**Hand-over after the visit: small tracked bomb disposal robot**

The customer sells equipment from a catalogue to police, airport and prison bomb teams. They want a small tracked robot with a gripper arm, so that nobody has to walk up to a suspect bag. They expect to sell 100 a year. Factory cost, with cameras and radio, should stay under 20,000 euros.

Where it works:
- It drives down a coach aisle 550 mm wide and must reach in between the seats there.
- It climbs stairs of 35 degrees with 180 mm risers, and does at least 0.5 m/s on the flat.
- It works in rain and down to -20 °C.
- It travels in a van under a shelf 750 mm high, arm folded, aerial left on. Two people lift it, so 70 kg at most.

What it handles:
- 8 kg, picked off the floor half a metre in front of the tracks.
- 16 kg for short lifts, up to 250 mm in front of the tracks.
- Parcels up to 180 mm wide.
- With empty jaws it must reach 950 mm in front of the tracks, across a car seat.

If the supply fails or someone presses stop, the arm must not sink and the robot must not roll, even on stairs. This came up three times.

The operator is out of sight and works by radio in the free 2.4 GHz band. He needs to see the way ahead, what the jaws are doing, and the scene around the robot.

It must fit what the teams already own:
- 24 V lead-acid chargers, 3 A.
- Disruptors with barrels of 38 to 44 mm, carried on the arm and fired from it. The firing line must be dead until someone at the robot has armed it.
- A rope that they trail behind the robot, which must stay out of the running gear.

Teams do their own repairs, so batteries and boards should be easy to get at.

**Design reasoning**

**The aisle against the stairs**

Stairs ask for a long robot and the aisle for a narrow one. Risers of 180 mm at 35° put the nosings 180 / sin 35° = 314 mm apart. A belt with 690 mm of flat run therefore always lies on two of them. Plain wheels would need a radius near the riser height. Flippers would climb well, but add two drives and width. I raise the nose instead: its axle is 179 mm up and the belt climbs to it at about 43°.

The belts are 84 mm wide, either side of a 240 mm hull. The widest points are the carry-handle posts, at 460 mm. Over the cleats a track is 931 mm long, so the robot's diagonal is over a metre and it cannot turn in the aisle. The arm has to turn instead, and that settles a turret with 90° each way.

I budget 56 kg. With 8 kg in the jaws, the stairs take 64 × 9.81 × sin 35° = 360 N. A 200 W motor at 4400 rpm gives 0.434 N m. Through 24:1, a 15/25 chain and an efficiency of 0.75 that is 13 N m at the nose pulley. At a pitch radius of 50.6 mm the two belts pull 514 N. The pulley turns at 110 rpm, which is 0.58 m/s.

In the hull, the motors would need sealed shafts through its walls and space that batteries, boards and turret already fill. I put each one inside its track frame, between two 4 mm plates 70 mm apart, with a power-off brake. Acetal skids sit 1 mm above the belt's teeth between the road wheels, so a stair edge cannot push the belt up into the plates.

The axles are hollow aluminium in steel bearings, so cold loosens them. From 20 to -20 °C a 40 mm seat loses 40 × 11.5e-6 × 40 = 0.018 mm. I press the inner rings on with 0.02 mm. Tolerances can leave only 0.009 of that, so the m5 seat must become a tighter one.

**An arm that stays up without power**

With spur or planetary gears, each lifting joint would hang on a brake alone. A single-start worm of module 2.5 on 26.5 mm has a lead angle of 5.4°, and with an unpowered gearhead behind it should hold by friction. It wastes more than half the power, which I accept for slow joints.

The cost target decides the next step. Turret, shoulder, elbow and wrist share one worm, one carrier and one set of worm bearings. What changes is the gearmotor with its adapter, a few pins and screws, and the wheel: 30 teeth at 52 mm centres for turret and shoulder, 25 teeth at 46 mm for elbow and wrist. That gives 400 carriers a year instead of four designs at 100.

The worst shoulder case is the arm stretched level with 8 kg. The load hangs 1.33 m out and takes 104 N m; I allow 68 N m for the arm itself. A 90 W motor at 6000 rpm gives 0.143 × 150 × 0.7 × 30 × 0.45 = 203 N m. The elbow needs 78 N m for the load and about 39 for the forearm and gripper, or 117 against a rating of 118. With 16 kg and the forearm drawn in it needs about 156, inside its 170 peak but only for short lifts. The load alone then puts 16 × 9.81 × 0.275 = 43 N m on the wrist, against 29 rated and 48 peak. The gripper's weight comes on top. It and the forearm's are estimates, so the margins of both drives have yet to be worked out.

The turret runs on a crossed roller ring only 15 mm high, which takes the tilting moment and leaves room for the radio below.

**Reaching across the seat**

With a fixed 520 mm forearm the jaws stop 885 mm in front of the tracks. A longer forearm would make the folded robot longer. I let the forearm extend by 200 mm, which gives 1085 mm. A 39 × 35 mm tube slides in a 48 × 44 mm one on sixteen acetal pads, driven by a Tr12x3 screw that also holds by friction. At full stroke the pad rows are only 79 mm apart. The moment of about 55 N m then loads them with 700 to 800 N a row, and they drag with roughly 300 N. The drive is rated at 700 N.

The struts fold back and the forearm lies forward over them, so the highest part of the folded arm, the tool clamp's knob, is at about 445 mm. The aerial, at 652 mm, sets the stowed height.

The gripper hangs 57 mm to the left of the forearm, so it can pitch 90° both ways past the wrist. Each finger is a parallelogram, which keeps the jaws parallel up to 202 mm. At its peak the spindle closes them with about 195 N. Holding 16 kg then needs a friction of 157 / (2 × 195) = 0.4, so the jaws get rubber pads. Wet plastic may offer no more, so the grip motor needs a 32:1 gearhead instead of 16:1, which halves the friction needed and the closing speed. It also doubles the spindle's peak to 2800 N, so spindle, pins and fingers have to be recalculated for it. On wide parcels the jaws would then press with 700 N, and a lower limit for those has to be found.

**Eyes, supply and cables**

There are three cameras: a zoom camera on a pan and tilt post, a drive camera beside the shoulder and one on the gripper. Two 12 V, 10 Ah lead-acid blocks in series suit the teams' chargers. The stop button opens the motor contactor and sets the track brakes. The tool outlet stays off until a key in the rear wall is turned. At the tail, a hinged arm carries a roller for the rope and swings up when the robot comes off a step.

Two 7.5 mm cables feed the forearm in free loops past turret, shoulder and elbow. A slip ring would save the turret loop, but the turret only turns half a circle.

**Making a hundred a year**

Tooling hardly pays at this volume. Hull, deck, side plates and struts are laser-cut, and folded where needed; joint housings are milled, and axles and hubs turned. Only the belts get a mould, because a cleated belt with aramid cords cannot be cut from stock. The throated bronze worm wheels are bought.

The hull is welded and coated first. Each track is built as a unit on its inner plate and held to the hull by three M8 screws from inside. The turret hangs under the deck, and the shoulder bolts on top. Forearm, wrist and gripper are built on the bench and joined to the shoulder by the struts. Batteries sit under a lid with four hand screws, and both boards under a hatch. The front track screws lie under the closed deck, so removing a whole track means lifting the deck.

**Against the brief**

- Aisle: met, 460 mm of 550; reaching sideways between the seats is to be tested. Shelf: met, 652 mm of 750.
- Mass: not shown, as 56 kg is a budget. The finished robot may come nearer 60 kg, still under 70; the parts have to be added up.
- Speed: met, 0.58 m/s against 0.5. Stairs: pull is sufficient; grip and balance on the edges are to be tested.
- 8 kg at half a metre: the drives hold it, with 129 of 200 N m at the shoulder and, strut upright, 100 of 118 at the elbow. I estimate tipping at 1135 mm ahead of the turret axis and plan to halt the arm at 980, which is 650 mm past the tracks. To be tested. The guard against tipping is missed until the limiter described below is worked out.
- 16 kg: missed on wet plastic, where the grip has no margin. Otherwise at peak torque only, halted 310 mm past the tracks. To be tested.
- Empty reach: met, 1085 mm against 950. Parcels: met, 202 mm against 180.
- Holding without power: missed for the arm, not shown for the tracks. On stairs each brake must hold 360 × 0.0506 / (2 × 24 × 25/15) = 0.23 N m, and its torque is still to be specified. Track brakes and worms are there, but the gripper's roll has only its gearhead's friction; that and creep under vibration are to be tested. A greased 5.4° worm can creep when shaken, so the turret, shoulder, elbow, extension, wrist and roll motors need power-off brakes. Room and wires for them must still be found, as the elbow and wrist motors already reach almost to the extension screw, and their weight must be checked against the 1 N m that the elbow has to spare.
- Views and 2.4 GHz radio: fitted on the robot; range to be tested. The operator's console is not part of this design.
- Chargers: met for 24 V and 3 A, missed at the plug, as their leads need an M12 one. An adapter lead must come with each robot, once the buyer has named the chargers' own plug. Disruptors: the 42 mm clamp has a hinged cap for the range; both end sizes and the arming circuit are to be tested. The buyer must name the recoil, and clamp, arm and tipping be calculated for it.
- Rain and rope: seals and roller are provided; to be tested. Cold: missed until the axle seats are tighter, then to be tested.
- Repairs: met for the batteries, behind four hand screws and the strap's two M4. The boards' plugs and fuses lie under the hatch. Each board's outer edge lies at or under the deck's edge, where screws would be out of reach, so three clips on the tray lap it by 3 mm. With the three screws of the open row out, the board slides clear of them into the 6 mm gap between the boards and lifts out, inner edge first. Changing one through the hatch is to be tested.
- Cost: not costed; the parts must be priced against 20,000 euros. The shared worm module and the plate work serve it.

The weak spots come from my own trade-offs and stay open. Stretched flat, the robot tips with 8 kg, and the software that halts the arm is still to be written. Beside it the arm needs a separate limiter that weighs the load and blocks every move toward tipping, turning sideways included; how it weighs has to be worked out, as worm friction hides the load from the motor currents. The arm cables bend to about three diameters, tighter than catalogues usually allow for moving cables, so wider loops or other cables must be found, and their life is to be tested. Roll, grip and camera tilt have no position sensor, and camera pan and the four worm joints have no hard stops. These must be added, or a failed read head could let a joint tear its cables. The belts are cured in their fitted shape, so their bends will run round as slight humps.

Open points, not yet in the model that follows:
- Holding up its release: arm brakes, stronger grip, load limiter, hard stops, arm cables, axle seats, elbow and wrist margins, track brake torque, recoil, sums of weight and cost.
- Due by the first delivery: charger lead.

design.py (build123d, millimetres) builds the pieces and their assembly, and ends with product, the parts list, where each made piece names the folder of its shop programs. Its other words: bodies: what moves as one, the first standing still; joins: how the copies of a body hold; joints: a tree, each at 0 in the pose drawn; stops: copies that meet at the end of a range; loops: pins that close a linkage; couples: gears, screws, belts and cables; rolls: how it runs on the floor; order: each copy with the way it comes from, and how far; show: about six seconds of the product at work; along: threaded on before the wire is fixed; yearly: how many are made in a year; spec: the ratings, loads, sizes and flows of such a product; drives: what moves each axis; tools: tool points with their payload; harnesses: wires and cables with their ends, holds and runs, cut to length. Part 1 of 5:

FILE: design.py
"""Tracked bomb disposal robot. x is the robot's right, y forward from the tail axle, z up."""

from contextlib import contextmanager
from functools import cache
from math import acos, asin, atan, atan2, cos, degrees, dist, hypot, pi, radians, sin, sqrt, tan

from build123d import *


TURRET_ANGLE, STRUT_ANGLE, FOREARM_ANGLE, GRIPPER_ANGLE, FINGER_ANGLE = -8, 100, -2, -3, 10

# Screws
CLEARANCE = {2: 2.4, 3: 3.4, 4: 4.5, 5: 5.5, 6: 6.6, 8: 9}
PITCH = {2: 0.4, 3: 0.5, 4: 0.7, 5: 0.8, 6: 1, 8: 1.25}
CAP_HEAD = {2: 3.8, 3: 5.5, 4: 7, 5: 8.5, 6: 10, 8: 13}
BUTTON_HEAD = {3: 5.7, 4: 7.6, 5: 9.5, 6: 10.5, 8: 14}
KEY = {2: 1.5, 3: 2.5, 4: 3, 5: 4, 6: 5, 8: 6}
SPANNER = {6: 10, 8: 13}
LEAD_IN, PRESS, HEX_PRESS, HEX_SLIP = 0.5, 0.015, 0.03, 0.02

# Tracks. Pairs are (y, z); widths count outward from the middle of a belt.
TRACK_X, AXLE_Z, WHEEL_PITCH = 171, 56, 230
AXLES = [(k * WHEEL_PITCH, AXLE_Z) for k in range(4)]
NOSE, CREST = (808, 179), (105, 96)
WHEEL_R, PULLEY_R, CREST_R, PULLEY_TEETH = 36, 49.6, 20, 26
BELT_W, BELT_BACK, BELT_CORD, BELT_TOOTH, BELT_TEETH = 84, 4, 1, 3, 160
CLEATS, CLEAT_H, CLEAT_FOOT, CLEAT_TIP = 40, 13, 18, 11
BELT_WAY = [(*AXLES[0], WHEEL_R + BELT_TOOTH), (*AXLES[3], WHEEL_R + BELT_TOOTH), (*NOSE, PULLEY_R), (*CREST, CREST_R + BELT_TOOTH)]
CORD_WAY = [(y, z, r + BELT_CORD) for y, z, r in BELT_WAY]  # on this line belt and pulley share one pitch
FRAME_IN, PLATE_T, DISC_IN, DISC_T = 35, 4, 43, 6
FRAME_OUT = FRAME_IN + PLATE_T
DISC_BOLTS = [(-14, 0), (14, 0)]
WHEEL_BEARING, BEARING_FLANGE = (40, 52, 7), 1.5  # F6808
AXLE_D, AXLE_BORE, WHEEL_SEAT = WHEEL_BEARING[0] + 0.02, 18, WHEEL_BEARING[1] + 0.02  # m5: the turning inner rings stay tight to -25 C; the standing outer rings are bonded
WHEEL_HALF, RING_BOSS, TYRE_D, TYRE_W, TYRE_BORE = FRAME_IN - BEARING_FLANGE, 43.5, 2 * WHEEL_R + 1.6, 16, AXLE_D - 0.08
PULLEY_FACE, DRIVE_FLANGE, DRIVE_PCD, DRIVE_PIN = 17.5, (66, 12), 56, (6, 40)
HULL_BOLTS = [(80, 92), (346, 115), (609, 90)]
COVER_AT, COVER_SIZE = (640, 145), (196, 58)
COVER_SCREWS = [(x, y) for x in (-82, 0, 82) for y in (-23, 23)]
HANDLE_AT, HANDLE_HALF, HANDLE_DROP, HANDLE_WIRE, HANDLE_BEND, HANDLE_TAIL = (411, 143), 52, 32, 8, 12, 4
POST_D, POST_H, POST_EYE, POST_ROOM = 16, 20, 11, 6
HANDLE_POSTS = [(HANDLE_AT[0] + along, HANDLE_AT[1]) for along in (-HANDLE_HALF, HANDLE_HALF)]
TENSION_T, TENSION_Y, TAKE_UP, JACK_Y = 6, 59, (-6, 3), 102
TENSION_SCREWS, JACK_SCREWS = (-11, 11), (-8, 14)
GUIDE_L, GUIDE_T, GUIDE_SCREWS, EDGE_DROP = 585, 15, (60, 200, 420, 550), 10
GUIDE_FIXED, GUIDE_SLIP = GUIDE_SCREWS[1], 1.4  # one screw places the acetal guide; the others ride in slots as it shrinks and grows
SLIDER, SLIDER_DEPTH, SLIDER_T, SLIDER_SCREWS = (19, 142), 18, 15, [(56, 11), (102, 11)]
SKID_HALF, SKID_Z, SKID_T, SKID_SCREWS, PLATE_RELIEF = 93, (21, 34), 10, [(-33, 44), (33, 44)], 27
SPANS = [y + WHEEL_PITCH / 2 for y, _ in AXLES[:3]]
KEEPERS, KEEPER_SCREWS = (-48, 600), [(-8, -10.5), (8, -10.5)]
CHAIN_PITCH, CHAIN_LINKS, SPROCKET_TEETH, SPROCKET_W, SPROCKET_T = 9.525, 46, (15, 25), 22, 5  # ISO 606 06B
SPROCKET_R = [CHAIN_PITCH / 2 / sin(pi / teeth) for teeth in SPROCKET_TEETH]
MOTOR_AT, MOTOR_BOLTS = (692.5, 137), [(x, y) for x in (-26, 26) for y in (-22, 22)]
CHAIN_WAY = [(*MOTOR_AT, SPROCKET_R[0]), (*NOSE, SPROCKET_R[1])]
TRACK_LEAD, GLAND_HOLE = (470, 122), 16.2
HULL_TIES = dict(supply=(170, 118), coax=(290, 100), bay=(110, 92))

# Hull
HULL_X, HULL_REAR, HULL_FRONT, HULL_Z, HULL_T, REAR_T = 120, -22, 660, 42, 3, 5
FLOOR_Z = HULL_Z + HULL_T
BOW_Y, BOW_ANGLE = 612, 68  # a socket passes between its weld and the front track bolts
DECK_UNDER, RIM_T, RIM_W, DECK_T = 150, 8, 17, 5
GASKET_T, GASKET_FITTED, FOAM_T, FOAM_FITTED = 1.5, 1, 3, 2  # foam is squeezed by a third; the deck comes down on stop washers
RIM_Z, WASHER_T = DECK_UNDER - GASKET_FITTED - RIM_T, 0.8
DECK_Z = DECK_UNDER + DECK_T
DECK_SCREWS = [(x, y) for x in (-111, 111) for y in range(30, 631, 60)] + [(x, y) for x in (-50, 50) for y in (-12, 650)]
LID_X, LID_Y, LID_H, LID_T, LID_FLANGE = 101, (0, 195), 28, 2, 3
VENT_D, VENT_HOLES, LID_VENT, HULL_VENT = 10, (-16, 0, 16), 17, (235, 114)  # 2.4 cm2 each, in the lid's front and both side walls; a boost charge needs 1.3
THUMB_Y = (-11, 206)
THUMB_SCREWS = [(x, y) for x in (-84, 84) for y in THUMB_Y]
BATTERY, BATTERY_Y = (65, 151, 111), 97.5  # 12 V 10 Ah block
CRADLE_T, CRADLE_SCREWS, STRAP_X, STRAP_T = 10, [(x, y) for x in (-78, 78) for y in (-60, 60)], 79, 1.5
STRAP_TIE, STRAP_TIE_SLANT = (0, 92), 60  # holds the unfused plus lead between the edges of strap and deck
TRAY_Y, TRAY_SIZE, TRAY_T, MOUNT_H, STANDOFF_H = 314, (200, 236, 22), 2, 10, 10
TRAY_MOUNTS = [(x, y) for x in (-60, 60) for y in (-110, 110)]
BOARD, BOARD_Y, TRACK_PLUG = (176, 96, 1.6), (263, 365), (60, 30)
BOARD_SCREWS = [(x, y) for x in (-83, 0, 83) for y in (-43, 43)]
BOARD_CLIPS, CLIP_H = [(x, y) for x in (-83, 0, 83) for y in (-104.5, 104.5)], 3.6  # on the tray, 5.5 beyond the boards' outer edges
BOARD_Z = FLOOR_Z + MOUNT_H + STANDOFF_H
RADIO, RADIO_Y, RADIO_SCREWS = (150, 80, 30), 540, [(x, y) for x in (-65, 65) for y in (-30, 30)]
BREAKER_AT, BREAKER_SCREWS, DATA_PLATE_AT, KEY_AT = (96, 112), [(0, -20), (0, 20)], (-77, 116), (-23, 118)
STOP_AT = (50, 118)  # on the rear wall, behind the rack and outside the arm's sweep
CHARGE_FUSE = (30, 14, 18)
HATCH_X, HATCH_Y, HATCH_LAP, HATCH_T = 106, (219, 421), 13, 5
HATCH_SCREWS = [(x, y) for x in (-99, 99) for y in (226, 273, 320, 367, 414)] + [(x, y) for x in (-33, 33) for y in (226, 414)]
HATCH_Z = DECK_Z + GASKET_FITTED + HATCH_T
DECK_SOCKETS = dict(motor=(-52, 270), signal=(-80, 270), shoulder=(68, 274))
MAST_SOCKET, AERIAL_SOCKET, CHARGE_AT = (-82, 242), (83, 244), (50, 245)
OUTRIGGER_PIVOT, OUTRIGGER_L, OUTRIGGER_ANGLE, OUTRIGGER_BOLTS = (-60, 74), 103, 188, [(9, 96), (9, 128)]
OUTRIGGER_SWING, OUTRIGGER_STOP, GUIDE_ROLL = 90, 23, 78  # it folds nearly upright, so that the tail does not land on it off a step

# Worm module, the same in turret, shoulder, elbow and wrist
WORM_M, WORM_D, WORM_GAP = 2.5, 26.5, 1.9  # DIN 3976 worm 2.5 x 26.5, one start; the mesh has 0.13 of backlash
WORM_LEAD, WORM_TIP, WORM_ROOT = pi * WORM_M, WORM_D + 2 * WORM_M, WORM_D - 2.4 * WORM_M
WORM_BEARING, WORM_SEAT, WORM_HALF, WORM_JOURNAL = (12, 32, 10), 24, 14, 12.01
CARRIER, CARRIER_ENDS, CARRIER_MOUTH, CARRIER_SCREWS = 19, (-40, 36), 27, [(u, v) for u in (-17, 17) for v in (-15, 15)]
# Eight dowels, pressed to the floors of their holes, take the worm's thrust and set the centre distance: 1.2 kN on the worst at the shoulder's peak.
CARRIER_DOWELS, DOWEL_DEPTH, DOWEL_SLIP = [(u, v) for u in (-24, 24) for v in (-14.5, 14.5)], 7, 5.02
REGISTER, ADAPTER_T, ADAPTER_SCREWS = (36, 1.5), 6, [(x, y) for x in (-15.5, 15.5) for y in (-15.5, 15.5)]
BIG_WHEEL = dict(teeth=30, half=10, boss=11, hub=33, flats=26, centres=52, head=36, floor=-21.5)
SMALL_WHEEL = dict(teeth=25, half=7.5, boss=8, hub=27, flats=21, centres=46, head=31, floor=-19)
MOTOR_PILOT, MOTOR_PCD, TANG = 14, 22, 6
GEARHEADS = {  # the usual output faces of planetary gearheads of 28, 36 and 38 mm
    "Small": dict(d=28, pilot=MOTOR_PILOT, pcd=MOTOR_PCD, m=3, start=45, shaft=8),
    "Medium": dict(d=36, pilot=22, pcd=28, m=3, start=45, shaft=10),
    "Large": dict(d=38, pilot=22, pcd=32, m=4, start=0, shaft=10),
}
POCKET_R = 6.5
SPUR_TEETH = 37  # module 1

# Turret
TURRET_Y, TURRET_WHEEL_Z, TURRET_PLATE_Z, TURRET_PLATE_T = 545, 104, 164, 6
SLEW_RING, SLEW_PCD, SLEW_REGISTER = (55, 120, 15), (65, 105), 4  # RU85
TURRET_SEAL = (80, 90, 5)
LAMP_POSTS, LAMP_Z, LAMP_SPIGOT, TURRET_CLAMP = [(-95, 37), (77, 37)], 238, (10, 12), (-65, -28)

# Arm. Pairs are (along the link, above it); z is to the right.
SHOULDER_Y, SHOULDER_Z, SHOULDER_HALF, SHOULDER_REAR, SHOULDER_FOOT = 58, 250, 28, -173, -80
SHOULDER_BOLTS = [(u, z) for u in (-167, -22, 30) for z in (-10, 10)]
SHOULDER_GLAND, BREATHER_AT = (-148, -20), (-142, -17)
V_RING = (46, 56, 7)  # V-45A as fitted
DRUM_R, WRIST_R, COVER_T = 52, 54, 3
STRUT_L, STRUT_W, STRUT_T, STRUT_IN, HUB_PCD = 345, 42, 10, 38, 34
CROSS_AT, CROSS_TILT, CROSS_BOLTS, STRUT_CLAMPS = (139, -6), 25, (-15, 15), (170, 285)
FOREARM_L, BEAM_HALF, BEAM_LOW, BEAM_TOP, BEAM_V, STROKE = 520, 22, 22, 70, 46, 200
OUTER_TUBE, OUTER_WALL, WIPER_T = (138, 450), 3, 1
INNER_TUBE, INNER_SIZE, INNER_WALL = (158, 475), (39, 35), 2.5
WRIST_NECK, TUBE_SEAT = OUTER_TUBE[1] + WIPER_T + 0.5, 38.6  # inside the wrist the extruded tube is milled to this height
PAD_D, PAD_T, PAD_PEG, FRONT_PADS, REAR_PADS = 12, 1.35, 6, 443.5, 164.5  # 79 mm apart at full stroke
SPIGOT_END, SPIGOT_PLAY, SCREW_SEAT, RETAINER_SCREWS = 157, 0.2, 167, [(BEAM_V + v, z) for v in (-12, 12) for z in (-10, 10)]
SCREW_GEAR, EXTEND_TEETH = 138.5, (34, 39)  # module 1
EXTEND_CENTRES, EXTEND_PLATE = sum(EXTEND_TEETH) / 2, SCREW_GEAR + 12
EXTEND_SCREWS = [(EXTEND_PLATE + 3, -EXTEND_CENTRES - x) for x in (-7, 11)]
NUT_U, NUT_SCREWS = (170, 188), [(175, BEAM_V), (183.5, BEAM_V)]
NUT_STOP = NUT_U[1] + STROKE
SPLICE_SCREWS = [(u, z) for u in (112, 151.5) for z in (-10, 10)]
WRIST_SCREWS = [(-60, BEAM_V - 11), (-60, BEAM_V + 11)]
BOX_U, BOX_TOP, BOX_OUT, BOX_SOCKETS = (96, 286), 83, -58, [(39, -41), (65, -41)]
BOX_LID_SCREWS = [(u, v) for u in (100, 282) for v in (28, 52, 77)]
BOX_SCREWS, BOX_TIES = [(128, 37), (128, 55), (256, BEAM_V), (270, BEAM_V)], dict(join=(128, -41), part=(228, -41))
DISPLAY_AT, DISPLAY_PADS, DISPLAY_SCREWS = (238, 52), (256, 52), [(-29, 0), (29, 0)]
RAIL_U, RAIL_SOCKETS, RAIL_SCREWS, RAIL_PORT = (256, 394), (335, 372), [(260, 0), (390, 0)], (271, 75)
TOOL_SOCKET = 292
TOOL_AT, TOOL_L, TOOL_RING, TOOL_BORE, TOOL_KNOB = 232, 55, (84, 95), 42, 135
TOOL_SCREWS, TOOL_HINGE, TOOL_TONGUE = (33, 47), (93, 63), 14

# Gripper. z runs along the roll axis from the wrist axis, x to the left, y up.
GRIP_HALF, GRIP_OFFSET, GRIP_Y, GRIP_Z = 27, 57, (-30, 64), (-73, 38)
BARREL_TEETH, BARREL_BEARING, BARREL_NOSE = 45, (35, 47, 7), 62
ROLL_CENTRES, ROLL_FACE, GEAR_COVER_H = (BARREL_TEETH + SPUR_TEETH) / 2, 10, 21
GRIP_SCREWS = [(x, y) for x in (-22, 22) for y in (-25, 59)]
SPINDLE_SCREWS = [(x, y) for x in (-11.5, 11.5) for y in (-5, 5)]
SPINDLE_Z, ROD_D, ROD_NUT, BUFFER_T = 42, 14, 12, 3
BARREL_BORE, BARREL_SPACER, CIRCLIP = 30.4, (-32, -30), (33, 1.5)  # DIN 471 35 x 1.5: groove 33 x 1.6
PALM_HALF, PALM_FLANGE, PALM_SCREWS = 11, 8, [(x, y) for x in (-5, 5) for y in (-15, 15)]
FINGER_PIVOT, PARALLEL, FINGER_T, FINGER_OPEN = (98, 21), (-10, 19), 12, 44
KNEE, FINGER_END, KNEE_PIN, FINGER_HUB = (44, 31), (142, -8), (34, 20), 6.5
LINK_L, LINK_T, CROSSHEAD_HALF, CROSSHEAD_T = 54, 3, 14, 14
CHEEK = FINGER_T / 2 + 0.2
JAW_PAD, JAW_PADS, JAW_TOE_IN = (16, 18, 2), (16, 54), 0.3  # the tips meet first, and the play of the pins lets the heels follow
JAW_FACE = JAW_PAD[2] - FINGER_PIVOT[1] - FINGER_END[1]
GRIP_CAMERA, CAMERA_LEAD = (53, 40, 5), (24, -46)

# Rack and camera post
RACK_X, RACK_Y, RACK_Z, RACK_BAR, FOOT_H, FOOT_BORE = 112, (12, 107), 404, 12, 32, 18
AERIAL_AT, AERIAL_Z, AERIAL_L = (138, 60), 212, 430
PAN_AT, CAN_OFFSET, CAN_D, CAN_Z, PAN_Z, PAN_H, PAN_D = (-136, 150), 9, 46, 282, 392, 34, 66
PAN_M, PAN_TEETH = 0.8, (28, 17)
PAN_CENTRES = PAN_M * sum(PAN_TEETH) / 2
MAST_CLAMP_Z, MAST_CLAMP_H, MAST_CLAMP_SCREWS = 331, 48, [(x, z) for x in (-14, 14) for z in (9, 39)]
TABLE_Z, TILT_MOTOR_Z, YOKE_HALF, YOKE_W = 450, 474, 31, 55
TILT_RISE, TILT_RANGE, TILT_STOP = 2 * SPUR_TEETH, 80, 11
PAN_HEAD, PAN_HEAD_LEAD = 17.5, (16, -4)
PAN_GEAR_Z, PAN_HUB, PAN_RING_Z = 0.5, 5, 10  # the ring lies 1 mm over the read head's face and laps it by 4, as on the arm
PAN_SET_Z, SKIRT_SCREWS = PAN_GEAR_Z + PAN_HUB / 2, (45, 135, 225, 315)
PAN_HEAD_SCREWS = [(-6.5, PAN_HEAD), (6.5, PAN_HEAD)]
TABLE_SCREWS = [(x, y) for x in (-24, 24) for y in (-11.5, 11.5)]
YOKE_SCREWS = [(x, y) for x in (-23, 23) for y in (18.5, 55.5)]
CLIP_SCREWS = [(-6, 41), (6, 41)]  # for the cable clip of a lamp on the camera
CABLE_D, CLAMP_H, CLAMP_HALF, TIE_H = 7.5, 7, 7.5, 4.5
CLAMP_TOE, WING_TIE = 20, 42  # the turret's clamp opens toward the cables' loop, and two ties lift them over the plate's front edge


# ---------------------------------------------------------------- features

CUT = Mode.SUBTRACT
DOWN, UP = (Align.CENTER, Align.CENTER, Align.MAX), (Align.CENTER, Align.CENTER, Align.MIN)


def polar(r, angle, centre=(0, 0)):
    return (centre[0] + r * cos(radians(angle)), centre[1] + r * sin(radians(angle)))


def bolt_circle(pcd, count, start=0, centre=(0, 0)):
    return [polar(pcd / 2, start + 360 * k / count, centre) for k in range(count)]


def shifted(points, by):
    return [(x + by[0], y + by[1]) for x, y in points]


def on(side, level, points=((0, 0),)):
    """Places on the face that looks toward side ("+Z", "-X", ...); points give the other two coordinates."""
    axis, normal = "XYZ".index(side[1]), [0, 0, 0]
    normal[axis] = 1 if side[0] == "+" else -1
    across = (0, 1, 0) if axis == 0 else (1, 0, 0)
    return [Plane((*p[:axis], level, *p[axis:]), across, tuple(normal)).location for p in points]


def block(x, y, z, mode=Mode.ADD):
    with Locations((min(x), min(y), min(z))):
        Box(abs(x[1] - x[0]), abs(y[1] - y[0]), abs(z[1] - z[0]), align=Align.MIN, mode=mode)


def boss(places, d, height):
    with Locations(*places):
        Cylinder(d / 2, height, align=UP)


def holes(places, d, depth):
    with Locations(*places):
        Cylinder(d / 2, depth, align=DOWN, mode=CUT)


def sunk(places, d, mouth):
    with Locations(*places):
        Cone(d / 2, mouth / 2, (mouth - d) / 2, align=DOWN, mode=CUT)


def countersunk(places, m, depth):
    """For ISO 10642 heads."""
    holes(places, CLEARANCE[m], depth)
    sunk(places, CLEARANCE[m], 2.24 * m)


def tapped(places, m, depth):
    """A blind thread, drilled two pitches deeper."""
    holes(places, m, depth)
    holes(places, round(m - PITCH[m], 1), depth + 2 * PITCH[m])


def seat(places, d, depth):
    """An H7 bore with its lead-in."""
    holes(places, d, depth)
    sunk(places, d, d + 2 * LEAD_IN)


def slab(outline, z, mode=Mode.ADD, plane=Plane.XY):
    """Extrudes an outline between two levels of a plane."""
    extrude(plane.offset(z[0]) * outline, z[1] - z[0], dir=plane.z_dir, mode=mode)


def rect(x, y, r=0):
    with BuildSketch(mode=Mode.PRIVATE) as sketch, Locations(((x[0] + x[1]) / 2, (y[0] + y[1]) / 2)):
        RectangleRounded(x[1] - x[0], y[1] - y[0], r) if r else Rectangle(x[1] - x[0], y[1] - y[0])
    return sketch.sketch


def panel(w, h, r=0, at=(0, 0)):
    return rect((at[0] - w / 2, at[0] + w / 2), (at[1] - h / 2, at[1] + h / 2), r)


def disc(d, at=(0, 0)):
    with BuildSketch(mode=Mode.PRIVATE) as sketch, Locations(at):
        Circle(d / 2)
    return sketch.sketch


def polygon(*points):
    turning = sum(a[0] * b[1] - a[1] * b[0] for a, b in zip(points, points[1:] + points[:1]))
    return Face(Wire.make_polygon(points if turning > 0 else points[::-1]))


def hexagon(flats):
    return polygon(*bolt_circle(flats / cos(pi / 6), 6))


def blend(*outlines, less=(), fillets=()):
    """Outlines joined into one; fillets are (radius, a point near each corner, ...)."""
    with BuildSketch(mode=Mode.PRIVATE) as sketch:
        add(list(outlines))
        if less:
            add(list(less), mode=CUT)
        for radius, *corners in fillets:
            fillet([min(sketch.vertices(), key=lambda v: dist((v.X, v.Y), corner)) for corner in corners], radius)
    return sketch.sketch


def turned(start, outside, inside=None):
    """Revolves steps (diameter, up to z) about Z, with a lead-in on each outer corner."""
    def stairs(steps):
        levels = [start, *(z for _, z in steps)]
        return [(d / 2, z) for (d, _), low, high in zip(steps, levels, levels[1:]) for z in (low, high)]

    corners, profile = stairs(outside) + stairs(inside or [(0, outside[-1][1])])[::-1], []
    for a, b, c in zip(corners[-1:] + corners, corners, corners[1:] + corners[:1]):
        outer = (b[0] - a[0]) * (c[1] - b[1]) > (b[1] - a[1]) * (c[0] - b[0])
        if outer and b[0] > 0 and min(dist(a, b), dist(b, c)) >= 1.4:
            profile += [tuple(v + (w - v) * LEAD_IN / dist(b, end) for v, w in zip(b, end)) for end in (a, c)]
        else:
            profile.append(b)
    revolve(Plane.XZ * polygon(*profile), Axis.Z)


def hex_flats(flats, z):
    slab(blend(disc(2 * flats), less=[hexagon(flats)]), z, CUT)


def tangents(circles):
    """The outward direction of the straight run from each circle (x, y, r) to the next, anticlockwise."""
    return [degrees(atan2(b[1] - a[1], b[0] - a[0]) - acos((a[2] - b[2]) / dist(a[:2], b[:2]))) for a, b in zip(circles, circles[1:] + circles[:1])]


def wrap(circles, grow=0):
    """The outline of a band drawn tight round circles."""
    ways, edges = tangents(circles), []
    for k, (a, b) in enumerate(zip(circles, circles[1:] + circles[:1])):
        turn = (ways[k] - ways[k - 1]) % 360
        edges.append(Edge.make_three_point_arc(*(polar(a[2] + grow, ways[k - 1] + turn * f, a) for f in (0, 0.5, 1))))
        edges.append(Edge.make_line(polar(a[2] + grow, ways[k], a), polar(b[2] + grow, ways[k], b)))
    return Face(Wire(edges))


def stations(circles, count):
    """Evenly spaced places (x, y, outward angle) round such a band."""
    ways, runs = tangents(circles), []
    for k, (a, b) in enumerate(zip(circles, circles[1:] + circles[:1])):
        runs.append((a, ways[k - 1], radians((ways[k] - ways[k - 1]) % 360) * a[2], sqrt(dist(a[:2], b[:2]) ** 2 - (a[2] - b[2]) ** 2)))
    pitch, s, places = sum(arc + line for _, _, arc, line in runs) / count, 0, []
    for circle, start, arc, line in runs:
        while s < arc + line and len(places) < count:
            angle = start + degrees(min(s, arc) / circle[2])
            places.append((*polar(max(s - arc, 0), angle + 90, polar(circle[2], angle, circle)), angle))
            s += pitch
        s -= arc + line
    return places


def meshing(circles, count, index):
    """The angle at which a tooth or roller of the band lies on one of its wheels."""
    lying = sorted(angle for x, y, angle in stations(circles, count) if dist((x, y), circles[index][:2]) < circles[index][2] + 1e-6)
    return lying[len(lying) // 2]


def gear_outline(module, teeth, backlash=0.1, helix=0):
    """Involute teeth of 20 degrees, the first on +x."""
    r, angle = module * teeth / 2 / cos(radians(helix)), atan(tan(radians(20)) / cos(radians(helix)))
    base, root, tip = r * cos(angle), r - 1.25 * module, r + module
    foot = max(base, root)

    def half(radius):
        roll = acos(min(base / radius, 1))
        return degrees(pi / 2 / teeth - backlash / 4 / r + tan(angle) - angle - tan(roll) + roll)

    edges = []
    for k in range(teeth):
        middle, following = 360 * k / teeth, 360 * (k + 1) / teeth
        for side in (-1, 1):
            edges.append(Edge.make_three_point_arc(*(polar(q, middle + side * half(q)) for q in (foot, (foot + tip) / 2, tip))))
            if foot > root:
                edges.append(Edge.make_line(*(polar(q, middle + side * half(foot)) for q in (root, foot))))
        edges.append(Edge.make_three_point_arc(*(polar(tip, middle + side * half(tip)) for side in (-1, 0, 1))))
        edges.append(Edge.make_line(polar(root, middle + half(foot)), polar(root, following - half(foot))))
    face = Face(Wire(edges))
    return face if face.normal_at().Z > 0 else -face


def belt_edge(s):
    """A place under the teeth of the belt's upper run, s forward of its crest."""
    way = tangents(BELT_WAY)[2 if s >= 0 else 3]
    return Pos(*polar(CREST_R, way, CREST)) * Rot(0, 0, way - 90) * Pos(s, 0)


def ramp_edge():
    """The place where the belt's teeth leave the front road wheel; x runs up the climbing ramp, y into the frame."""
    way = tangents(BELT_WAY)[1]
    return Pos(*polar(WHEEL_R, way, AXLES[3])) * Rot(0, 0, way + 90)


def seen(place, points):
    return [tuple((place * Pos(*p)).position)[:2] for p in points]


def head_screws(wheel, angle):
    return seen(Rot(0, 0, angle), [(wheel["head"], -6.5), (wheel["head"], 6.5)])


def carrier_pocket(middle):
    return (middle - CARRIER - 0.1, middle + CARRIER + 0.1)


def carrier_dowels(wheel, above=1):
    return [(u, above * (wheel["centres"] + v)) for u, v in CARRIER_DOWELS]


def knee_pin(angle):
    """Where a finger's link pin stands (along, across) with the finger opened by angle."""
    return polar(hypot(*KNEE_PIN), degrees(atan2(KNEE_PIN[1], KNEE_PIN[0])) + angle, FINGER_PIVOT)


def crosshead_at(angle):
    along, across = knee_pin(angle)
    return along + sqrt(LINK_L**2 - (across - CROSSHEAD_HALF) ** 2)


GRIP_STROKE = crosshead_at(0) - crosshead_at(FINGER_OPEN)
SPINDLE_L = round(2 + BUFFER_T + GRIP_STROKE + ROD_NUT)
ROD_L = round(crosshead_at(FINGER_OPEN) - CROSSHEAD_T / 2 - SPINDLE_Z - 2 - BUFFER_T, 2)
BASE_BOLTS = [polar(48, angle) for angle in (-30, 0, 30, 150, 180, 210)]
BASE_DOWELS = [(0, -48), (0, 48)]
PAN_SCREWS = [polar(30, 90 + angle) for angle in (-110, -40, 40, 110)]
BARREL_SCREWS = bolt_circle(37, 3, 90)
CAP_SCREWS = [polar(19, angle) for angle in (20, 160)]
MOTOR_SCREWS = bolt_circle(MOTOR_PCD, 4, 45)
FLANGE_SCREWS, FLANGE_DOWELS = [(x, y) for x in (-10, 10) for y in (-15.5, 15.5)], [(-18, 0), (18, 0)]
HUB_DOWELS = [(-18.5, 0), (18.5, 0)]
CROSS = Pos(*CROSS_AT) * Rot(0, 0, CROSS_TILT)
CROSS_HOLES = seen(CROSS, [(u, 0) for u in CROSS_BOLTS])
OUTRIGGER_PIN = polar(-OUTRIGGER_STOP, OUTRIGGER_ANGLE, OUTRIGGER_PIVOT)
HEAD_ANGLE = dict(turret=-30, shoulder=150, elbow=-25, wrist=215)


# ---------------------------------------------------------------- hull


def channel(half, height, t):
    """The section of a folded U, bent at a radius of one thickness."""
    return blend(rect((-half, half), (0, height + 4 * t), 2 * t), less=[rect((t - half, half - t), (t, height + 8 * t), t), rect((-2 * half, 2 * half), (height, 2 * height + 9 * t))])


def make_hull_tub():
    with BuildPart() as part:
        slab(Pos(0, HULL_Z) * channel(HULL_X, RIM_Z - HULL_Z, HULL_T), (-HULL_FRONT, -HULL_REAR - REAR_T), plane=Plane.XZ)
        knee = (BOW_Y + 8, HULL_Z + 2 * HULL_T)
        slab(polygon((knee[0], 0), knee, (HULL_FRONT, RIM_Z), (HULL_FRONT + 9, RIM_Z), (HULL_FRONT + 9, 0)), (-HULL_X, HULL_X), CUT, Plane.YZ)
        holes(on("+X", HULL_X, HULL_BOLTS), 9, 2 * HULL_X)
        holes(on("+X", HULL_X, [TRACK_LEAD]), GLAND_HOLE, 2 * HULL_X)
        holes(on("+X", HULL_X, [(HULL_VENT[0] + along, HULL_VENT[1]) for along in VENT_HOLES]), VENT_D, 2 * HULL_X)
        holes(on("-Z", HULL_Z, FLOOR_SCREWS), 4.5, HULL_T)
    return part.part


FLOOR_SCREWS = shifted(CRADLE_SCREWS, (0, BATTERY_Y)) + shifted(TRAY_MOUNTS, (0, TRAY_Y)) + shifted(RADIO_SCREWS, (0, RADIO_Y))


def make_rear_plate():
    with BuildPart() as part:
        slab(blend(rect((-HULL_X, HULL_X), (HULL_Z, RIM_Z)), fillets=[(2 * HULL_T, (-HULL_X, HULL_Z), (HULL_X, HULL_Z))]), (0, REAR_T))
        slab(panel(14, 28, 2, BREAKER_AT), (0, REAR_T), CUT)
        holes(on("+Z", REAR_T, shifted(BREAKER_SCREWS, BREAKER_AT)), 3.4, REAR_T)
        holes(on("+Z", REAR_T, OUTRIGGER_BOLTS), 6.6, REAR_T)
        holes(on("+Z", REAR_T, [KEY_AT, STOP_AT]), 16, REAR_T)  # M16 x 1.5
    return part.part


def make_bow_plate():
    half, slope = HULL_X - HULL_T, radians(BOW_ANGLE)
    length = (RIM_Z - FLOOR_Z - HULL_T * cos(slope)) / sin(slope)
    with BuildPart() as part:
        slab(blend(rect((-half, half), (0, length)), fillets=[(3.5, (-half, 0), (half, 0))]), (0, HULL_T))
    return part.part


def make_hull_boss():
    length = TRACK_X - FRAME_OUT - HULL_X
    with BuildPart() as part:
        turned(0, [(34, length)], [(9, length)])
    return part.part


def rim_outline():
    return blend(rect((-HULL_X, HULL_X), (HULL_REAR, HULL_FRONT), 2), less=[rect((RIM_W - HULL_X, HULL_X - RIM_W), (HULL_REAR + RIM_W, HULL_FRONT - RIM_W), 8)])


def make_deck_rim():
    with BuildPart() as part:
        slab(rim_outline(), (0, RIM_T))
        holes(on("+Z", RIM_T, DECK_SCREWS), 4, RIM_T)
    return part.part


def make_deck_gasket():
    with BuildPart() as part:
        slab(rim_outline(), (0, GASKET_T))
        holes(on("+Z", GASKET_T, DECK_SCREWS), 10.2, GASKET_T)
    return part.part


def battery_opening():
    return panel(176, 175, 8, (0, BATTERY_Y))


def hatch_outline(inset=0):
    return rect((inset - HATCH_X, HATCH_X - inset), (HATCH_Y[0] + inset, HATCH_Y[1] - inset), 6)


def make_deck():
    with BuildPart() as part:
        slab(blend(rect((-HULL_X - 6, HULL_X + 6), (HULL_REAR, HULL_FRONT), 6), less=[battery_opening(), hatch_outline(HATCH_LAP)]), (0, DECK_T))
        holes(on("+Z", DECK_T, [(0, TURRET_Y)]), TURRET_SEAL[1], DECK_T)
        holes(on("+Z", DECK_T, DECK_SCREWS), 4.5, DECK_T)
        holes(on("+Z", DECK_T, THUMB_SCREWS), 5, DECK_T)
        holes(on("+Z", DECK_T, HATCH_SCREWS), 4, DECK_T)
        countersunk(on("+Z", DECK_T, bolt_circle(SLEW_PCD[1], 8, 22.5, (0, TURRET_Y))), 5, DECK_T)
        countersunk(on("-Z", 0, [(x, y) for x in (-RACK_X, RACK_X) for y in RACK_Y]), 5, DECK_T)
    return part.part


def make_service_hatch():  # lies over both boards and their fuses
    with BuildPart() as part:
        slab(hatch_outline(), (0, HATCH_T))
        holes(on("+Z", HATCH_T, HATCH_SCREWS), 4.5, HATCH_T)
        holes(on("+Z", HATCH_T, DECK_SOCKETS.values()), 16, HATCH_T)  # M16 x 1.5
        holes(on("+Z", HATCH_T, [MAST_SOCKET, AERIAL_SOCKET, CHARGE_AT]), 12, HATCH_T)  # M12 x 1.5
    return part.part


def make_hatch_gasket():
    with BuildPart() as part:
        slab(blend(hatch_outline(), less=[hatch_outline(HATCH_LAP + 2)]), (0, GASKET_T))
        holes(on("+Z", GASKET_T, HATCH_SCREWS), 10.2, GASKET_T)
    return part.part


def make_battery_lid():
    half, bend = (LID_Y[1] - LID_Y[0]) / 2, 2 * LID_T
    with BuildPart() as part:  # lies on its top; the welds that shut its corners are not drawn
        slab(channel(LID_X, LID_H, LID_T), (bend - half, half - bend), plane=Plane.XZ)
        slab(channel(half, LID_H, LID_T), (bend - LID_X, LID_X - bend), plane=Plane.YZ)
        for side in (-1, 1):
            block((side * (LID_X - LID_T), side * LID_X), (-half, half), (bend + 1, LID_H))
            block((LID_T + 0.5 - LID_X, LID_X - LID_T - 0.5), (side * (half - LID_T), side * half), (bend + 1, LID_H))
        holes(on("-Y", -half, [(along, LID_VENT) for along in VENT_HOLES]), VENT_D, LID_T)
    return part.part


def lid_frame(thickness):
    with BuildPart() as part:
        ears = [panel(22, 22, 8, at) for at in THUMB_SCREWS]
        slab(blend(rect((-LID_X - 2, LID_X + 2), (LID_Y[0] - 6, LID_Y[1] + 6), 3), *ears, less=[battery_opening()]), (0, thickness))
        holes(on("+Z", thickness, THUMB_SCREWS), 5.5, thickness)
    return part.part


def make_lid_flange():
    return lid_frame(LID_FLANGE)


def make_lid_gasket():
    return lid_frame(FOAM_T)


def make_battery_cradle():
    with BuildPart() as part:
        slab(blend(panel(176, 176, 8), less=[panel(2 * BATTERY[0] + 1, BATTERY[1] + 1, 1)]), (0, CRADLE_T))
        holes(on("+Z", CRADLE_T, [*CRADLE_SCREWS, (-STRAP_X, 0), (STRAP_X, 0)]), 4, CRADLE_T)
    return part.part


def make_battery_strap():
    x, z, t, foot = BATTERY[0] + 0.5, BATTERY[2] + FOAM_FITTED - CRADLE_T, STRAP_T, STRAP_X + 8
    right = [(foot, 0), (foot, t), (x + t, t), (x + t, z + t), (x, z), (x, 0)]
    left = [(-a, b) for a, b in right]
    section = polygon(*right[:4], *left[3::-1], left[5], left[4], *right[4:])
    with BuildPart() as part:
        slab(blend(section, fillets=[(t, right[2], right[4], left[2], left[4]), (2 * t, right[3], right[5], left[3], left[5])]), (-12, 12), plane=Plane.XZ)
        holes(on("+Z", t, [(-STRAP_X, 0), (STRAP_X, 0)]), 4.5, t)
    return part.part


def make_battery_pad():
    with BuildPart() as part:
        slab(panel(120, 22, 2), (0, FOAM_T))
    return part.part


def make_board_tray():
    with BuildPart() as part:
        slab(channel(TRAY_SIZE[0] / 2, TRAY_SIZE[2], TRAY_T), (-TRAY_SIZE[1] / 2, TRAY_SIZE[1] / 2), plane=Plane.XZ)
        holes(on("+Z", TRAY_T, TRAY_MOUNTS), 4.5, TRAY_T)
        holes(on("+Z", TRAY_T, STANDOFFS), 4.2, TRAY_T)
    return part.part


STANDOFFS = [p for y in BOARD_Y for p in shifted(BOARD_SCREWS, (0, y - TRAY_Y))] + BOARD_CLIPS


def make_board_clip():
    """Its lip laps a board's outer edge by 3 mm; the board slides out toward the other one."""
    with BuildPart() as part:
        block((-3.5, 3.5), (-4.5, 8.5), (0, CLIP_H))
        block((-3.5, 3.5), (5.3, 8.5), (0, BOARD[2]), CUT)
        holes(on("+Z", CLIP_H), 3.4, CLIP_H)
    return part.part


def bare_board(pegs=()):
    with BuildPart() as part:
        slab(panel(*BOARD[:2]), (0, BOARD[2]))
        holes(on("+Z", BOARD[2], BOARD_SCREWS), 3.2, BOARD[2])
        if pegs:
            holes(on("+Z", BOARD[2], pegs), 3, BOARD[2])
    return part.part


def make_power_board():
    return bare_board([(side * TRACK_PLUG[0] + x, TRACK_PLUG[1] + 6) for side in (-1, 1) for x in (-8, 8)])  # Mega-Fit headers


def make_control_board():
    return bare_board()


def make_data_plate():
    with BuildPart() as part:
        slab(panel(78, 46, 2), (0, 1))
    return part.part


def make_switch_bezel():
    with BuildPart() as part:
        slab(blend(panel(40, 52, 3), less=[panel(14, 28, 2)]), (0, 3))
        holes(on("+Z", 3, BREAKER_SCREWS), 3.4, 3)
    return part.part


def make_outrigger_bracket():
    back = HULL_REAR - 22
    with BuildPart() as part:
        slab(rect((back, HULL_REAR), (OUTRIGGER_PIVOT[1] - 12, DECK_Z)), (-6, 24))
        slab(blend(disc(24, OUTRIGGER_PIVOT), rect((OUTRIGGER_PIVOT[0], back), (OUTRIGGER_PIVOT[1] - 12, OUTRIGGER_PIVOT[1] + 12)),
                   rect((back, HULL_REAR), (OUTRIGGER_PIVOT[1] - 12, DECK_Z)), fillets=[(5.5, (back, OUTRIGGER_PIVOT[1] + 12))]), (12, 24))
        holes(on("+Z", 24, [OUTRIGGER_PIVOT]), 12, 12)
        holes(on("+Z", 24, [OUTRIGGER_PIN]), 6 - PRESS, 30)
        holes(on("+Z", 24, [(HULL_REAR - 11, 112)]), 16, 3)
        tapped(on("+X", HULL_REAR, [(z, x) for x, z in OUTRIGGER_BOLTS]), 6, 13)
    return part.part


def make_outrigger_knuckle():
    with BuildPart() as part:
        turned(0, [(22, 4), (28, 20), (22, 24)], [(8.5, 24)])
    return part.part


def make_outrigger_bush():  # clamped between the knuckles, it turns in the bracket
    with BuildPart() as part:
        turned(0, [(11.94, 12.3)], [(8.2, 12.3)])
    return part.part


def make_outrigger_arm():
    """It lies on one horn by its weight, and rides up over the ground as far as the other."""
    clear = degrees(asin((4 + 3) / OUTRIGGER_STOP))
    with BuildPart() as part:
        horns = [wrap([(0, 0, 4), (*polar(OUTRIGGER_STOP + 1, 180 + angle), 4)]) for angle in (-clear, clear + OUTRIGGER_SWING)]
        slab(blend(disc(26), disc(26, (OUTRIGGER_L, 0)), rect((0, OUTRIGGER_L), (-9, 9)), *horns), (0, 10))
        holes(on("+Z", 10), 8.5, 10)
        holes(on("+Z", 10, [(OUTRIGGER_L, 0)]), 6.6, 10)
    return part.part


def make_tether_guide():
    with BuildPart() as part:
        turned(0, [(26, 6), (18, GUIDE_ROLL - 8), (26, GUIDE_ROLL)])
        holes(on("-Z", 0), 12, GUIDE_ROLL)
    return part.part


def make_guide_axle():
    with BuildPart() as part:
        turned(0, [(11.8, GUIDE_ROLL + 0.4), (16, GUIDE_ROLL + 3.4)])
        tapped(on("-Z", 0), 6, 13)
    return part.part


# ---------------------------------------------------------------- tracks


def side_plate(keepers):
    """What the inner and the outer plate share."""
    top = PLATE_T / 2
    scallops = [disc(500, (y, -212)) for y in SPANS]
    scallops += [Pos(y, 0) * polygon((-112, SKID_Z[0]), (112, SKID_Z[0]), (97, PLATE_RELIEF), (-97, PLATE_RELIEF)) for y in SPANS]  # behind the discs
    slots = [wrap([(y + along, AXLE_Z + z, r) for along in TAKE_UP]) for y, z, r in [(0, 0, 22.5), *((TENSION_Y, z, 3.3) for z in TENSION_SCREWS)]]
    slots += [belt_edge(s) * wrap([(along, -EDGE_DROP, CLEARANCE[4] / 2) for along in (-GUIDE_SLIP, GUIDE_SLIP)]) for s in GUIDE_SCREWS if s != GUIDE_FIXED]
    slab(blend(wrap(BELT_WAY, -6), less=scallops + slots), (-top, top))
    holes(on("+Z", top, [*AXLES[1:], NOSE]), WHEEL_SEAT, PLATE_T)
    sunk(on("+Z", top, [*AXLES[1:], NOSE]) + on("-Z", -top, [*AXLES[1:], NOSE]), WHEEL_SEAT, WHEEL_SEAT + 0.6)
    holes(on("+Z", top, [p for y in SPANS for p in shifted(SKID_SCREWS, (y, 0))]), 5.5, PLATE_T)
    holes(on("+Z", top, HULL_BOLTS), 9, PLATE_T)
    holes(on("+Z", top, [(JACK_Y, AXLE_Z + z) for z in JACK_SCREWS]), 5.5, PLATE_T)
    holes(on("+Z", top, seen(belt_edge(0), [(GUIDE_FIXED, -EDGE_DROP)])), 4.5, PLATE_T)
    holes(on("+Z", top, [p for s in keepers for p in seen(belt_edge(s), KEEPER_SCREWS)]), 4, PLATE_T)
    holes(on("+Z", top, seen(ramp_edge(), SLIDER_SCREWS)), 4.5, PLATE_T)


def make_outer_plate():
    top = PLATE_T / 2
    with BuildPart() as part:
        side_plate(KEEPERS)
        slab(panel(176, 34, 16, COVER_AT), (-top, top), CUT)
        holes(on("+Z", top, shifted(COVER_SCREWS, COVER_AT)), 3, PLATE_T)
        slab(rect((114, 140), (49, 91), 5), (-top, top), CUT)
        holes(on("+Z", top, HANDLE_POSTS), 8, PLATE_T)
    return part.part


def make_inner_plate():
    top = PLATE_T / 2
    with BuildPart() as part:
        side_plate(KEEPERS[1:])
        slab(blend(*(wrap([(y - 3, z, 3.3), (y + 3, z, 3.3)]) for y, z in shifted(MOTOR_BOLTS, MOTOR_AT))), (-top, top), CUT)
        holes(on("+Z", top, [TRACK_LEAD]), 24, PLATE_T)
        for y, z in (((122, 186), (52, 98)), ((274, 416), (52, 98)), ((504, 588), (52, 142)), ((368, 448), (110, 134))):
            slab(rect(y, z, 10), (-top, top), CUT)
    return part.part


def make_motor_cover():
    with BuildPart() as part:
        with BuildSketch():
            SlotOverall(COVER_SIZE[0], 84)
            Rectangle(*COVER_SIZE, mode=Mode.INTERSECT)
        extrude(amount=3)
        holes(on("+Z", 3, COVER_SCREWS), 3.4, 3)
    return part.part


def make_frame_spacer():
    with BuildPart() as part:
        turned(-FRAME_IN, [(16, FRAME_IN)])
        tapped(on("+Z", FRAME_IN) + on("-Z", -FRAME_IN), 8, 19)
    return part.part


def disc_threads():
    tapped(on("+Z", DISC_IN, DISC_BOLTS) + on("-Z", -DISC_IN, DISC_BOLTS), 6, 16)


def wheel_axle(half):
    """At each end a tyre lies between a collar and the bearing's inner ring."""
    collar = half - TYRE_W
    with BuildPart() as part:
        turned(-DISC_IN, [(AXLE_D, -collar), (46, 3 - collar), (25, collar - 3), (46, collar), (AXLE_D, DISC_IN)])
        holes(on("+Z", DISC_IN), AXLE_BORE, 2 * DISC_IN)
        disc_threads()
    return part.part


def make_road_axle():
    return wheel_axle(WHEEL_HALF)


def make_tail_axle():
    return wheel_axle(WHEEL_HALF - TENSION_T)


def make_wheel_tyre():  # presses on the belt's tooth tips
    with BuildPart() as part:
        turned(0, [(TYRE_D, TYRE_W - 1), (RING_BOSS, TYRE_W)], [(TYRE_BORE, TYRE_W)])
    return part.part


def make_nose_axle():
    """Four pins in its flange carry the torque from sprocket to pulley, 223 N each at the peak; the screws only hold the sprocket on."""
    d, t = DRIVE_FLANGE
    with BuildPart() as part:
        turned(-DISC_IN, [(AXLE_D, SPROCKET_W - t), (d, SPROCKET_W), (43.96, WHEEL_HALF), (AXLE_D, DISC_IN)])
        holes(on("+Z", DISC_IN), AXLE_BORE, 2 * DISC_IN)
        disc_threads()
        holes(on("+Z", SPROCKET_W, bolt_circle(DRIVE_PCD, 4, 45)), 5, t)
        holes(on("+Z", SPROCKET_W, bolt_circle(DRIVE_PCD, 4)), DRIVE_PIN[0] - PRESS, t)
    return part.part


def make_nose_pulley():
    floor = SPROCKET_W - DRIVE_FLANGE[1]
    with BuildPart() as part:
        turned(-WHEEL_HALF, [(RING_BOSS, 1 - WHEEL_HALF), (2 * PULLEY_R, PULLEY_FACE)], [(TYRE_BORE, floor), (DRIVE_FLANGE[0] + 1, PULLEY_FACE)])
        holes(on("+Z", PULLEY_FACE, bolt_circle(2 * PULLEY_R, PULLEY_TEETH)), 2 * BELT_TOOTH + 0.6, PULLEY_FACE + WHEEL_HALF)
        holes(on("+Z", floor, bolt_circle(DRIVE_PCD, 4)), DRIVE_PIN[0], DRIVE_PIN[1] - SPROCKET_T - DRIVE_FLANGE[1] + 1)
    return part.part


def wheel_disc(d, count, small=()):
    with BuildPart() as part:
        boss(on("+Z", 0), d, DISC_T)
        holes(on("+Z", DISC_T, bolt_circle(d - 27, count)), 14, DISC_T)
        if small:
            holes(on("+Z", DISC_T, small), 5, DISC_T)
        countersunk(on("+Z", DISC_T, DISC_BOLTS), 6, DISC_T)  # this face looks toward the hull
    return part.part


def make_wheel_disc():
    return wheel_disc(100, 11, bolt_circle(44, 2, 90))


def make_nose_disc():
    return wheel_disc(124, 14)


def sprocket_outline(k):
    r, teeth = SPROCKET_R[k], SPROCKET_TEETH[k]
    return blend(disc(round(2 * r + 4)), less=[Rot(0, 0, 360 * n / teeth) * wrap([(r, 0, 3.3), (r + 3, 0, 4.4)]) for n in range(teeth)])


def make_motor_sprocket():
    with BuildPart() as part:
        slab(sprocket_outline(0), (0, SPROCKET_T))
        boss(on("-Z", 0), 24, 4)
        holes(on("+Z", SPROCKET_T), 12, SPROCKET_T + 4)
        block((0, 7.8), (-2, 2), (-4, SPROCKET_T), CUT)  # DIN 6885 keyway
    return part.part


def make_pulley_sprocket():
    with BuildPart() as part:
        slab(sprocket_outline(1), (0, SPROCKET_T))
        holes(on("+Z", SPROCKET_T), 44, SPROCKET_T)
        holes(on("+Z", SPROCKET_T, bolt_circle(DRIVE_PCD, 4, 45)), 5.5, SPROCKET_T)
        holes(on("+Z", SPROCKET_T, bolt_circle(DRIVE_PCD, 4)), DRIVE_PIN[0] + 0.02, SPROCKET_T)
    return part.part


def make_tension_arm():
    with BuildPart() as part:
        slab(wrap([(0, 0, 33), (TENSION_Y + 3, -14, 6), (TENSION_Y + 3, 14, 6)]), (0, TENSION_T))
        seat(on("-Z", 0), WHEEL_SEAT, TENSION_T)
        holes(on("+Z", TENSION_T, [(TENSION_Y, z) for z in TENSION_SCREWS]), 6.6, TENSION_T)
    return part.part


def make_tension_bar():
    half, points = FRAME_IN - TENSION_T, [(0, z) for z in TENSION_SCREWS]
    with BuildPart() as part:
        block((-9, 9), (-20, 20), (-half, half))
        holes(on("+Z", half, points), 6.6, 2 * half)
    return part.part

def make_nut_plate():  # behind the inner plate, so that the track is locked from outside
    with BuildPart() as part:
        slab(wrap([(0, z, 8) for z in TENSION_SCREWS]), (0, TENSION_T))
        holes(on("+Z", TENSION_T, [(0, z) for z in TENSION_SCREWS]), 6, TENSION_T)
    return part.part


def make_jack_block():
    points = [(0, z) for z in JACK_SCREWS]
    with BuildPart() as part:
        block((-8, 8), (-16, 22), (-FRAME_IN, FRAME_IN))
        tapped(on("+Z", FRAME_IN, points) + on("-Z", -FRAME_IN, points), 5, 14)
        holes(on("+X", 8), 8, 16)
    return part.part


def make_belt_guide():
    points = [(s, GUIDE_T - EDGE_DROP) for s in GUIDE_SCREWS]
    with BuildPart() as part:
        notches = [panel(26, 24, 4, (258, y)) for y in (-FRAME_IN, FRAME_IN)]  # room for the handle's nut
        windows = [rect(ends, (-22, 22), 6) for ends in ((12, 52), (68, 192), (208, 236), (280, 412), (428, 542))]
        slab(blend(rect((0, GUIDE_L), (-FRAME_IN, FRAME_IN)), less=notches + windows), (0, GUIDE_T))
        tapped(on("+Y", FRAME_IN, points) + on("-Y", -FRAME_IN, points), 4, 14)
    return part.part


def make_ramp_slider():  # backs the belt where it meets kerbs and stairs
    (start, end), points = SLIDER, SLIDER_SCREWS
    corners = [(start, 1), (start + 8, 0), (end - 8, 0), (end, 1), (end, 3), (end - 22, SLIDER_DEPTH), (start + 18, SLIDER_DEPTH), (start, 3)]
    with BuildPart() as part:
        slab(polygon(*corners), (-SLIDER_T / 2, SLIDER_T / 2))
        holes(on("+Z", SLIDER_T / 2, points), 4, SLIDER_T)
    return part.part


def make_belt_skid():
    """Backs the lower run between two road wheels, 1 mm over its teeth: on a stair edge the belt stays 6 mm or more under the side plate."""
    low, high = SKID_Z
    side = [(SKID_HALF - 8, low), (SKID_HALF, low + 1), (SKID_HALF, low + 4), (SKID_HALF - 40, high)]
    lugs = [wrap([(y, high - 4, 7), (y, z, 7)]) for y, z in SKID_SCREWS]
    with BuildPart() as part:
        runner = polygon(*side, *((-y, z) for y, z in side[::-1]))
        slab(blend(runner, *lugs, fillets=[(3, *((y + edge, high) for y, _ in SKID_SCREWS for edge in (-7, 7)))]), (-SKID_T / 2, SKID_T / 2))
        holes(on("+Z", SKID_T / 2, SKID_SCREWS), 5, SKID_T)
    return part.part


def make_belt_keeper():
    with BuildPart() as part:
        slab(polygon((-14, -17), (14, -17), (14, 19), (9, 24), (-9, 24), (-14, 19)), (0, 10))
        block((-14, 14), (-3, 24), (0, 4), CUT)
        boss(on("+Z", 4, [(0, 18)]), 27, 3)
        countersunk(on("+Z", 10, KEEPER_SCREWS), 4, 10)
    return part.part


def make_belt_cords():
    with BuildPart() as part:
        slab(blend(wrap(CORD_WAY, 0.3), less=[wrap(CORD_WAY, -0.3)]), (2 - BELT_W / 2, BELT_W / 2 - 2))
    return part.part


def make_track_belt():
    places = [Pos(*polar(-BELT_CORD, angle, (x, y))) * Rot(0, 0, angle) for x, y, angle in stations(CORD_WAY, 2 * BELT_TEETH)]
    foot, tip = BELT_BACK - 2, BELT_BACK + CLEAT_H
    cleat = polygon((foot, -CLEAT_FOOT / 2), (tip, -CLEAT_TIP / 2), (tip, CLEAT_TIP / 2), (foot, CLEAT_FOOT / 2))
    rib = rect((-0.3, BELT_CORD - 0.28), (-0.6, 0.6))  # ribs on the mould's drum carry the cords
    with BuildPart() as part:
        band = blend(wrap(BELT_WAY, BELT_BACK), less=[wrap(BELT_WAY)])
        teeth = [place * disc(2 * BELT_TOOTH) for place in places[::2]]
        cleats = [place * cleat for place in places[6 :: 2 * BELT_TEETH // CLEATS]]
        slab(blend(band, *teeth, *cleats, less=[place * rib for place in places[1::2]]), (-BELT_W / 2, BELT_W / 2))
        add(make_belt_cords(), mode=CUT)
    return part.part


def make_carry_handle():
    x = HANDLE_HALF
    with BuildPart() as part:
        with BuildLine() as path:
            FilletPolyline((-x, HANDLE_TAIL), (-x, -HANDLE_DROP), (x, -HANDLE_DROP), (x, HANDLE_TAIL), radius=HANDLE_BEND)
        with BuildSketch(Plane(path.line @ 0, z_dir=path.line % 0)):
            Circle(HANDLE_WIRE / 2)
        sweep()
        holes(on("+X", x + HANDLE_WIRE), 3.2, 2 * (x + HANDLE_WIRE))
    return part.part


def make_handle_post():
    """A clevis whose bridge stops the bail square to the side plate, clear of the belt."""
    slot = (-HANDLE_WIRE / 2 - 0.3, HANDLE_WIRE / 2 + 0.3)
    with BuildPart() as part:
        turned(-15, [(8, -3), (6.4, 0), (POST_D, POST_H)])
        slab(rect(slot, (POST_EYE - POST_ROOM, POST_EYE + 4.3), 3.1), (-POST_D, POST_D), CUT, Plane.XZ)
        block(slot, (-POST_D, HANDLE_WIRE / 2), (POST_EYE, POST_H), CUT)
        holes(on("+X", POST_D / 2, [(0, POST_EYE)]), 3 - PRESS, POST_D)
    return part.part


# ---------------------------------------------------------------- worm module


def carrier_pins(level):
    points = [(-v, u) for u, v in CARRIER_DOWELS]
    return on("+Y", level, points) + on("-Y", -level, points)


def make_worm_carrier():
    """The worm lies along z, and the wheel enters from +x."""
    low, high = CARRIER_ENDS
    floor, points = WORM_SEAT + WORM_BEARING[2], [(v, u) for u, v in CARRIER_SCREWS]
    with BuildPart() as part:
        block((-CARRIER, CARRIER), (-CARRIER, CARRIER), CARRIER_ENDS)
        boss(on("+Z", high), REGISTER[0] - 0.03, REGISTER[1] - 0.2)
        holes(on("-Z", low), WORM_BEARING[1], floor - low)
        holes(on("-Z", low), 33, 8)  # M33 x 1
        holes(on("-Z", floor), CARRIER_MOUTH, ADAPTER_T)
        slab(blend(panel(21.5, 58, 3.5), panel(24, 40, 3.5)), (10, CARRIER), CUT, Plane.YZ)
        tapped(on("+Y", CARRIER, points) + on("-Y", -CARRIER, points), 3, 7)
        tapped(on("+Z", high, ADAPTER_SCREWS), 3, 6.8)
        holes(carrier_pins(CARRIER), 5 - PRESS, DOWEL_DEPTH)
    return part.part


def gearhead_screws(size):
    return bolt_circle(GEARHEADS[size]["pcd"], 4, GEARHEADS[size]["start"])


def motor_adapter(size):
    """Screwed to its gearhead first, then from the motor's side onto the carrier's register."""
    face = GEARHEADS[size]
    outline, recess, heads = panel(2 * CARRIER - 0.4, 2 * CARRIER - 0.4, 2), disc(REGISTER[0]), face["pcd"] + 2.25 * face["m"]
    if heads > REGISTER[0]:
        outline, recess = blend(outline, disc(heads + 2)), blend(recess, panel(60, 11), panel(11, 60))
    with BuildPart() as part:
        slab(outline, (0, ADAPTER_T))
        slab(recess, (0, REGISTER[1]), CUT)
        holes(on("+Z", ADAPTER_T), face["pilot"], ADAPTER_T)
        holes(on("+Z", ADAPTER_T, ADAPTER_SCREWS), 3.4, ADAPTER_T)
        countersunk(on("-Z", REGISTER[1], gearhead_screws(size)), face["m"], ADAPTER_T)
    return part.part


def make_small_adapter():
    return motor_adapter("Small")


def make_medium_adapter():
    return motor_adapter("Medium")


def make_large_adapter():
    return motor_adapter("Large")


def make_worm(journal=WORM_JOURNAL):
    end, rise = WORM_SEAT + WORM_BEARING[2], (WORM_TIP - WORM_ROOT) / 2 + 0.5
    mouth = WORM_GAP / 2 + rise * tan(radians(20))
    groove = polygon((WORM_ROOT / 2, -WORM_GAP / 2), (WORM_ROOT / 2 + rise, -mouth), (WORM_ROOT / 2 + rise, mouth), (WORM_ROOT / 2, WORM_GAP / 2))
    one_turn = Solid.sweep(Plane.XZ * groove, Edge.make_helix(WORM_LEAD, WORM_LEAD, WORM_ROOT / 2), is_frenet=True)
    with BuildPart() as part:
        turned(-end, [(journal, -WORM_SEAT), (17, -WORM_HALF), (WORM_TIP, WORM_HALF), (17, WORM_SEAT), (journal, end)])
        for k in range(-3, 3):
            add(Pos(0, 0, (k + 0.125) * WORM_LEAD) * Rot(0, 0, 45) * one_turn, mode=CUT)
        block((-7, 7), (-TANG / 2, TANG / 2), (end - 8, end), CUT)  # takes the gearmotor's tang
    return part.part


def make_ring_nut():
    with BuildPart() as part:
        turned(0, [(33, 6)], [(20, 6)])
        holes(on("-Z", 0, bolt_circle(26.5, 2)), 3.2, 6)
    return part.part


def tooth_gap(teeth, centres, z, radius, side):
    """The angle from the middle of a gap to its flank: as far as the worm's thread sweeps at this radius and level."""
    angles = []
    for turn in (radians(k / 4) for k in range(-160, 161)):
        below = centres - radius * cos(turn)
        if hypot(below, z) <= WORM_TIP / 2 + 0.5:
            flank = WORM_LEAD / 4 + (WORM_D / 2 - hypot(below, z)) * tan(radians(20))
            angles.append(flank + side * (WORM_M / 2 * (teeth * turn + atan2(z, below)) - radius * sin(turn)))
    return side * degrees(2 * max(angles) / (WORM_M * teeth))
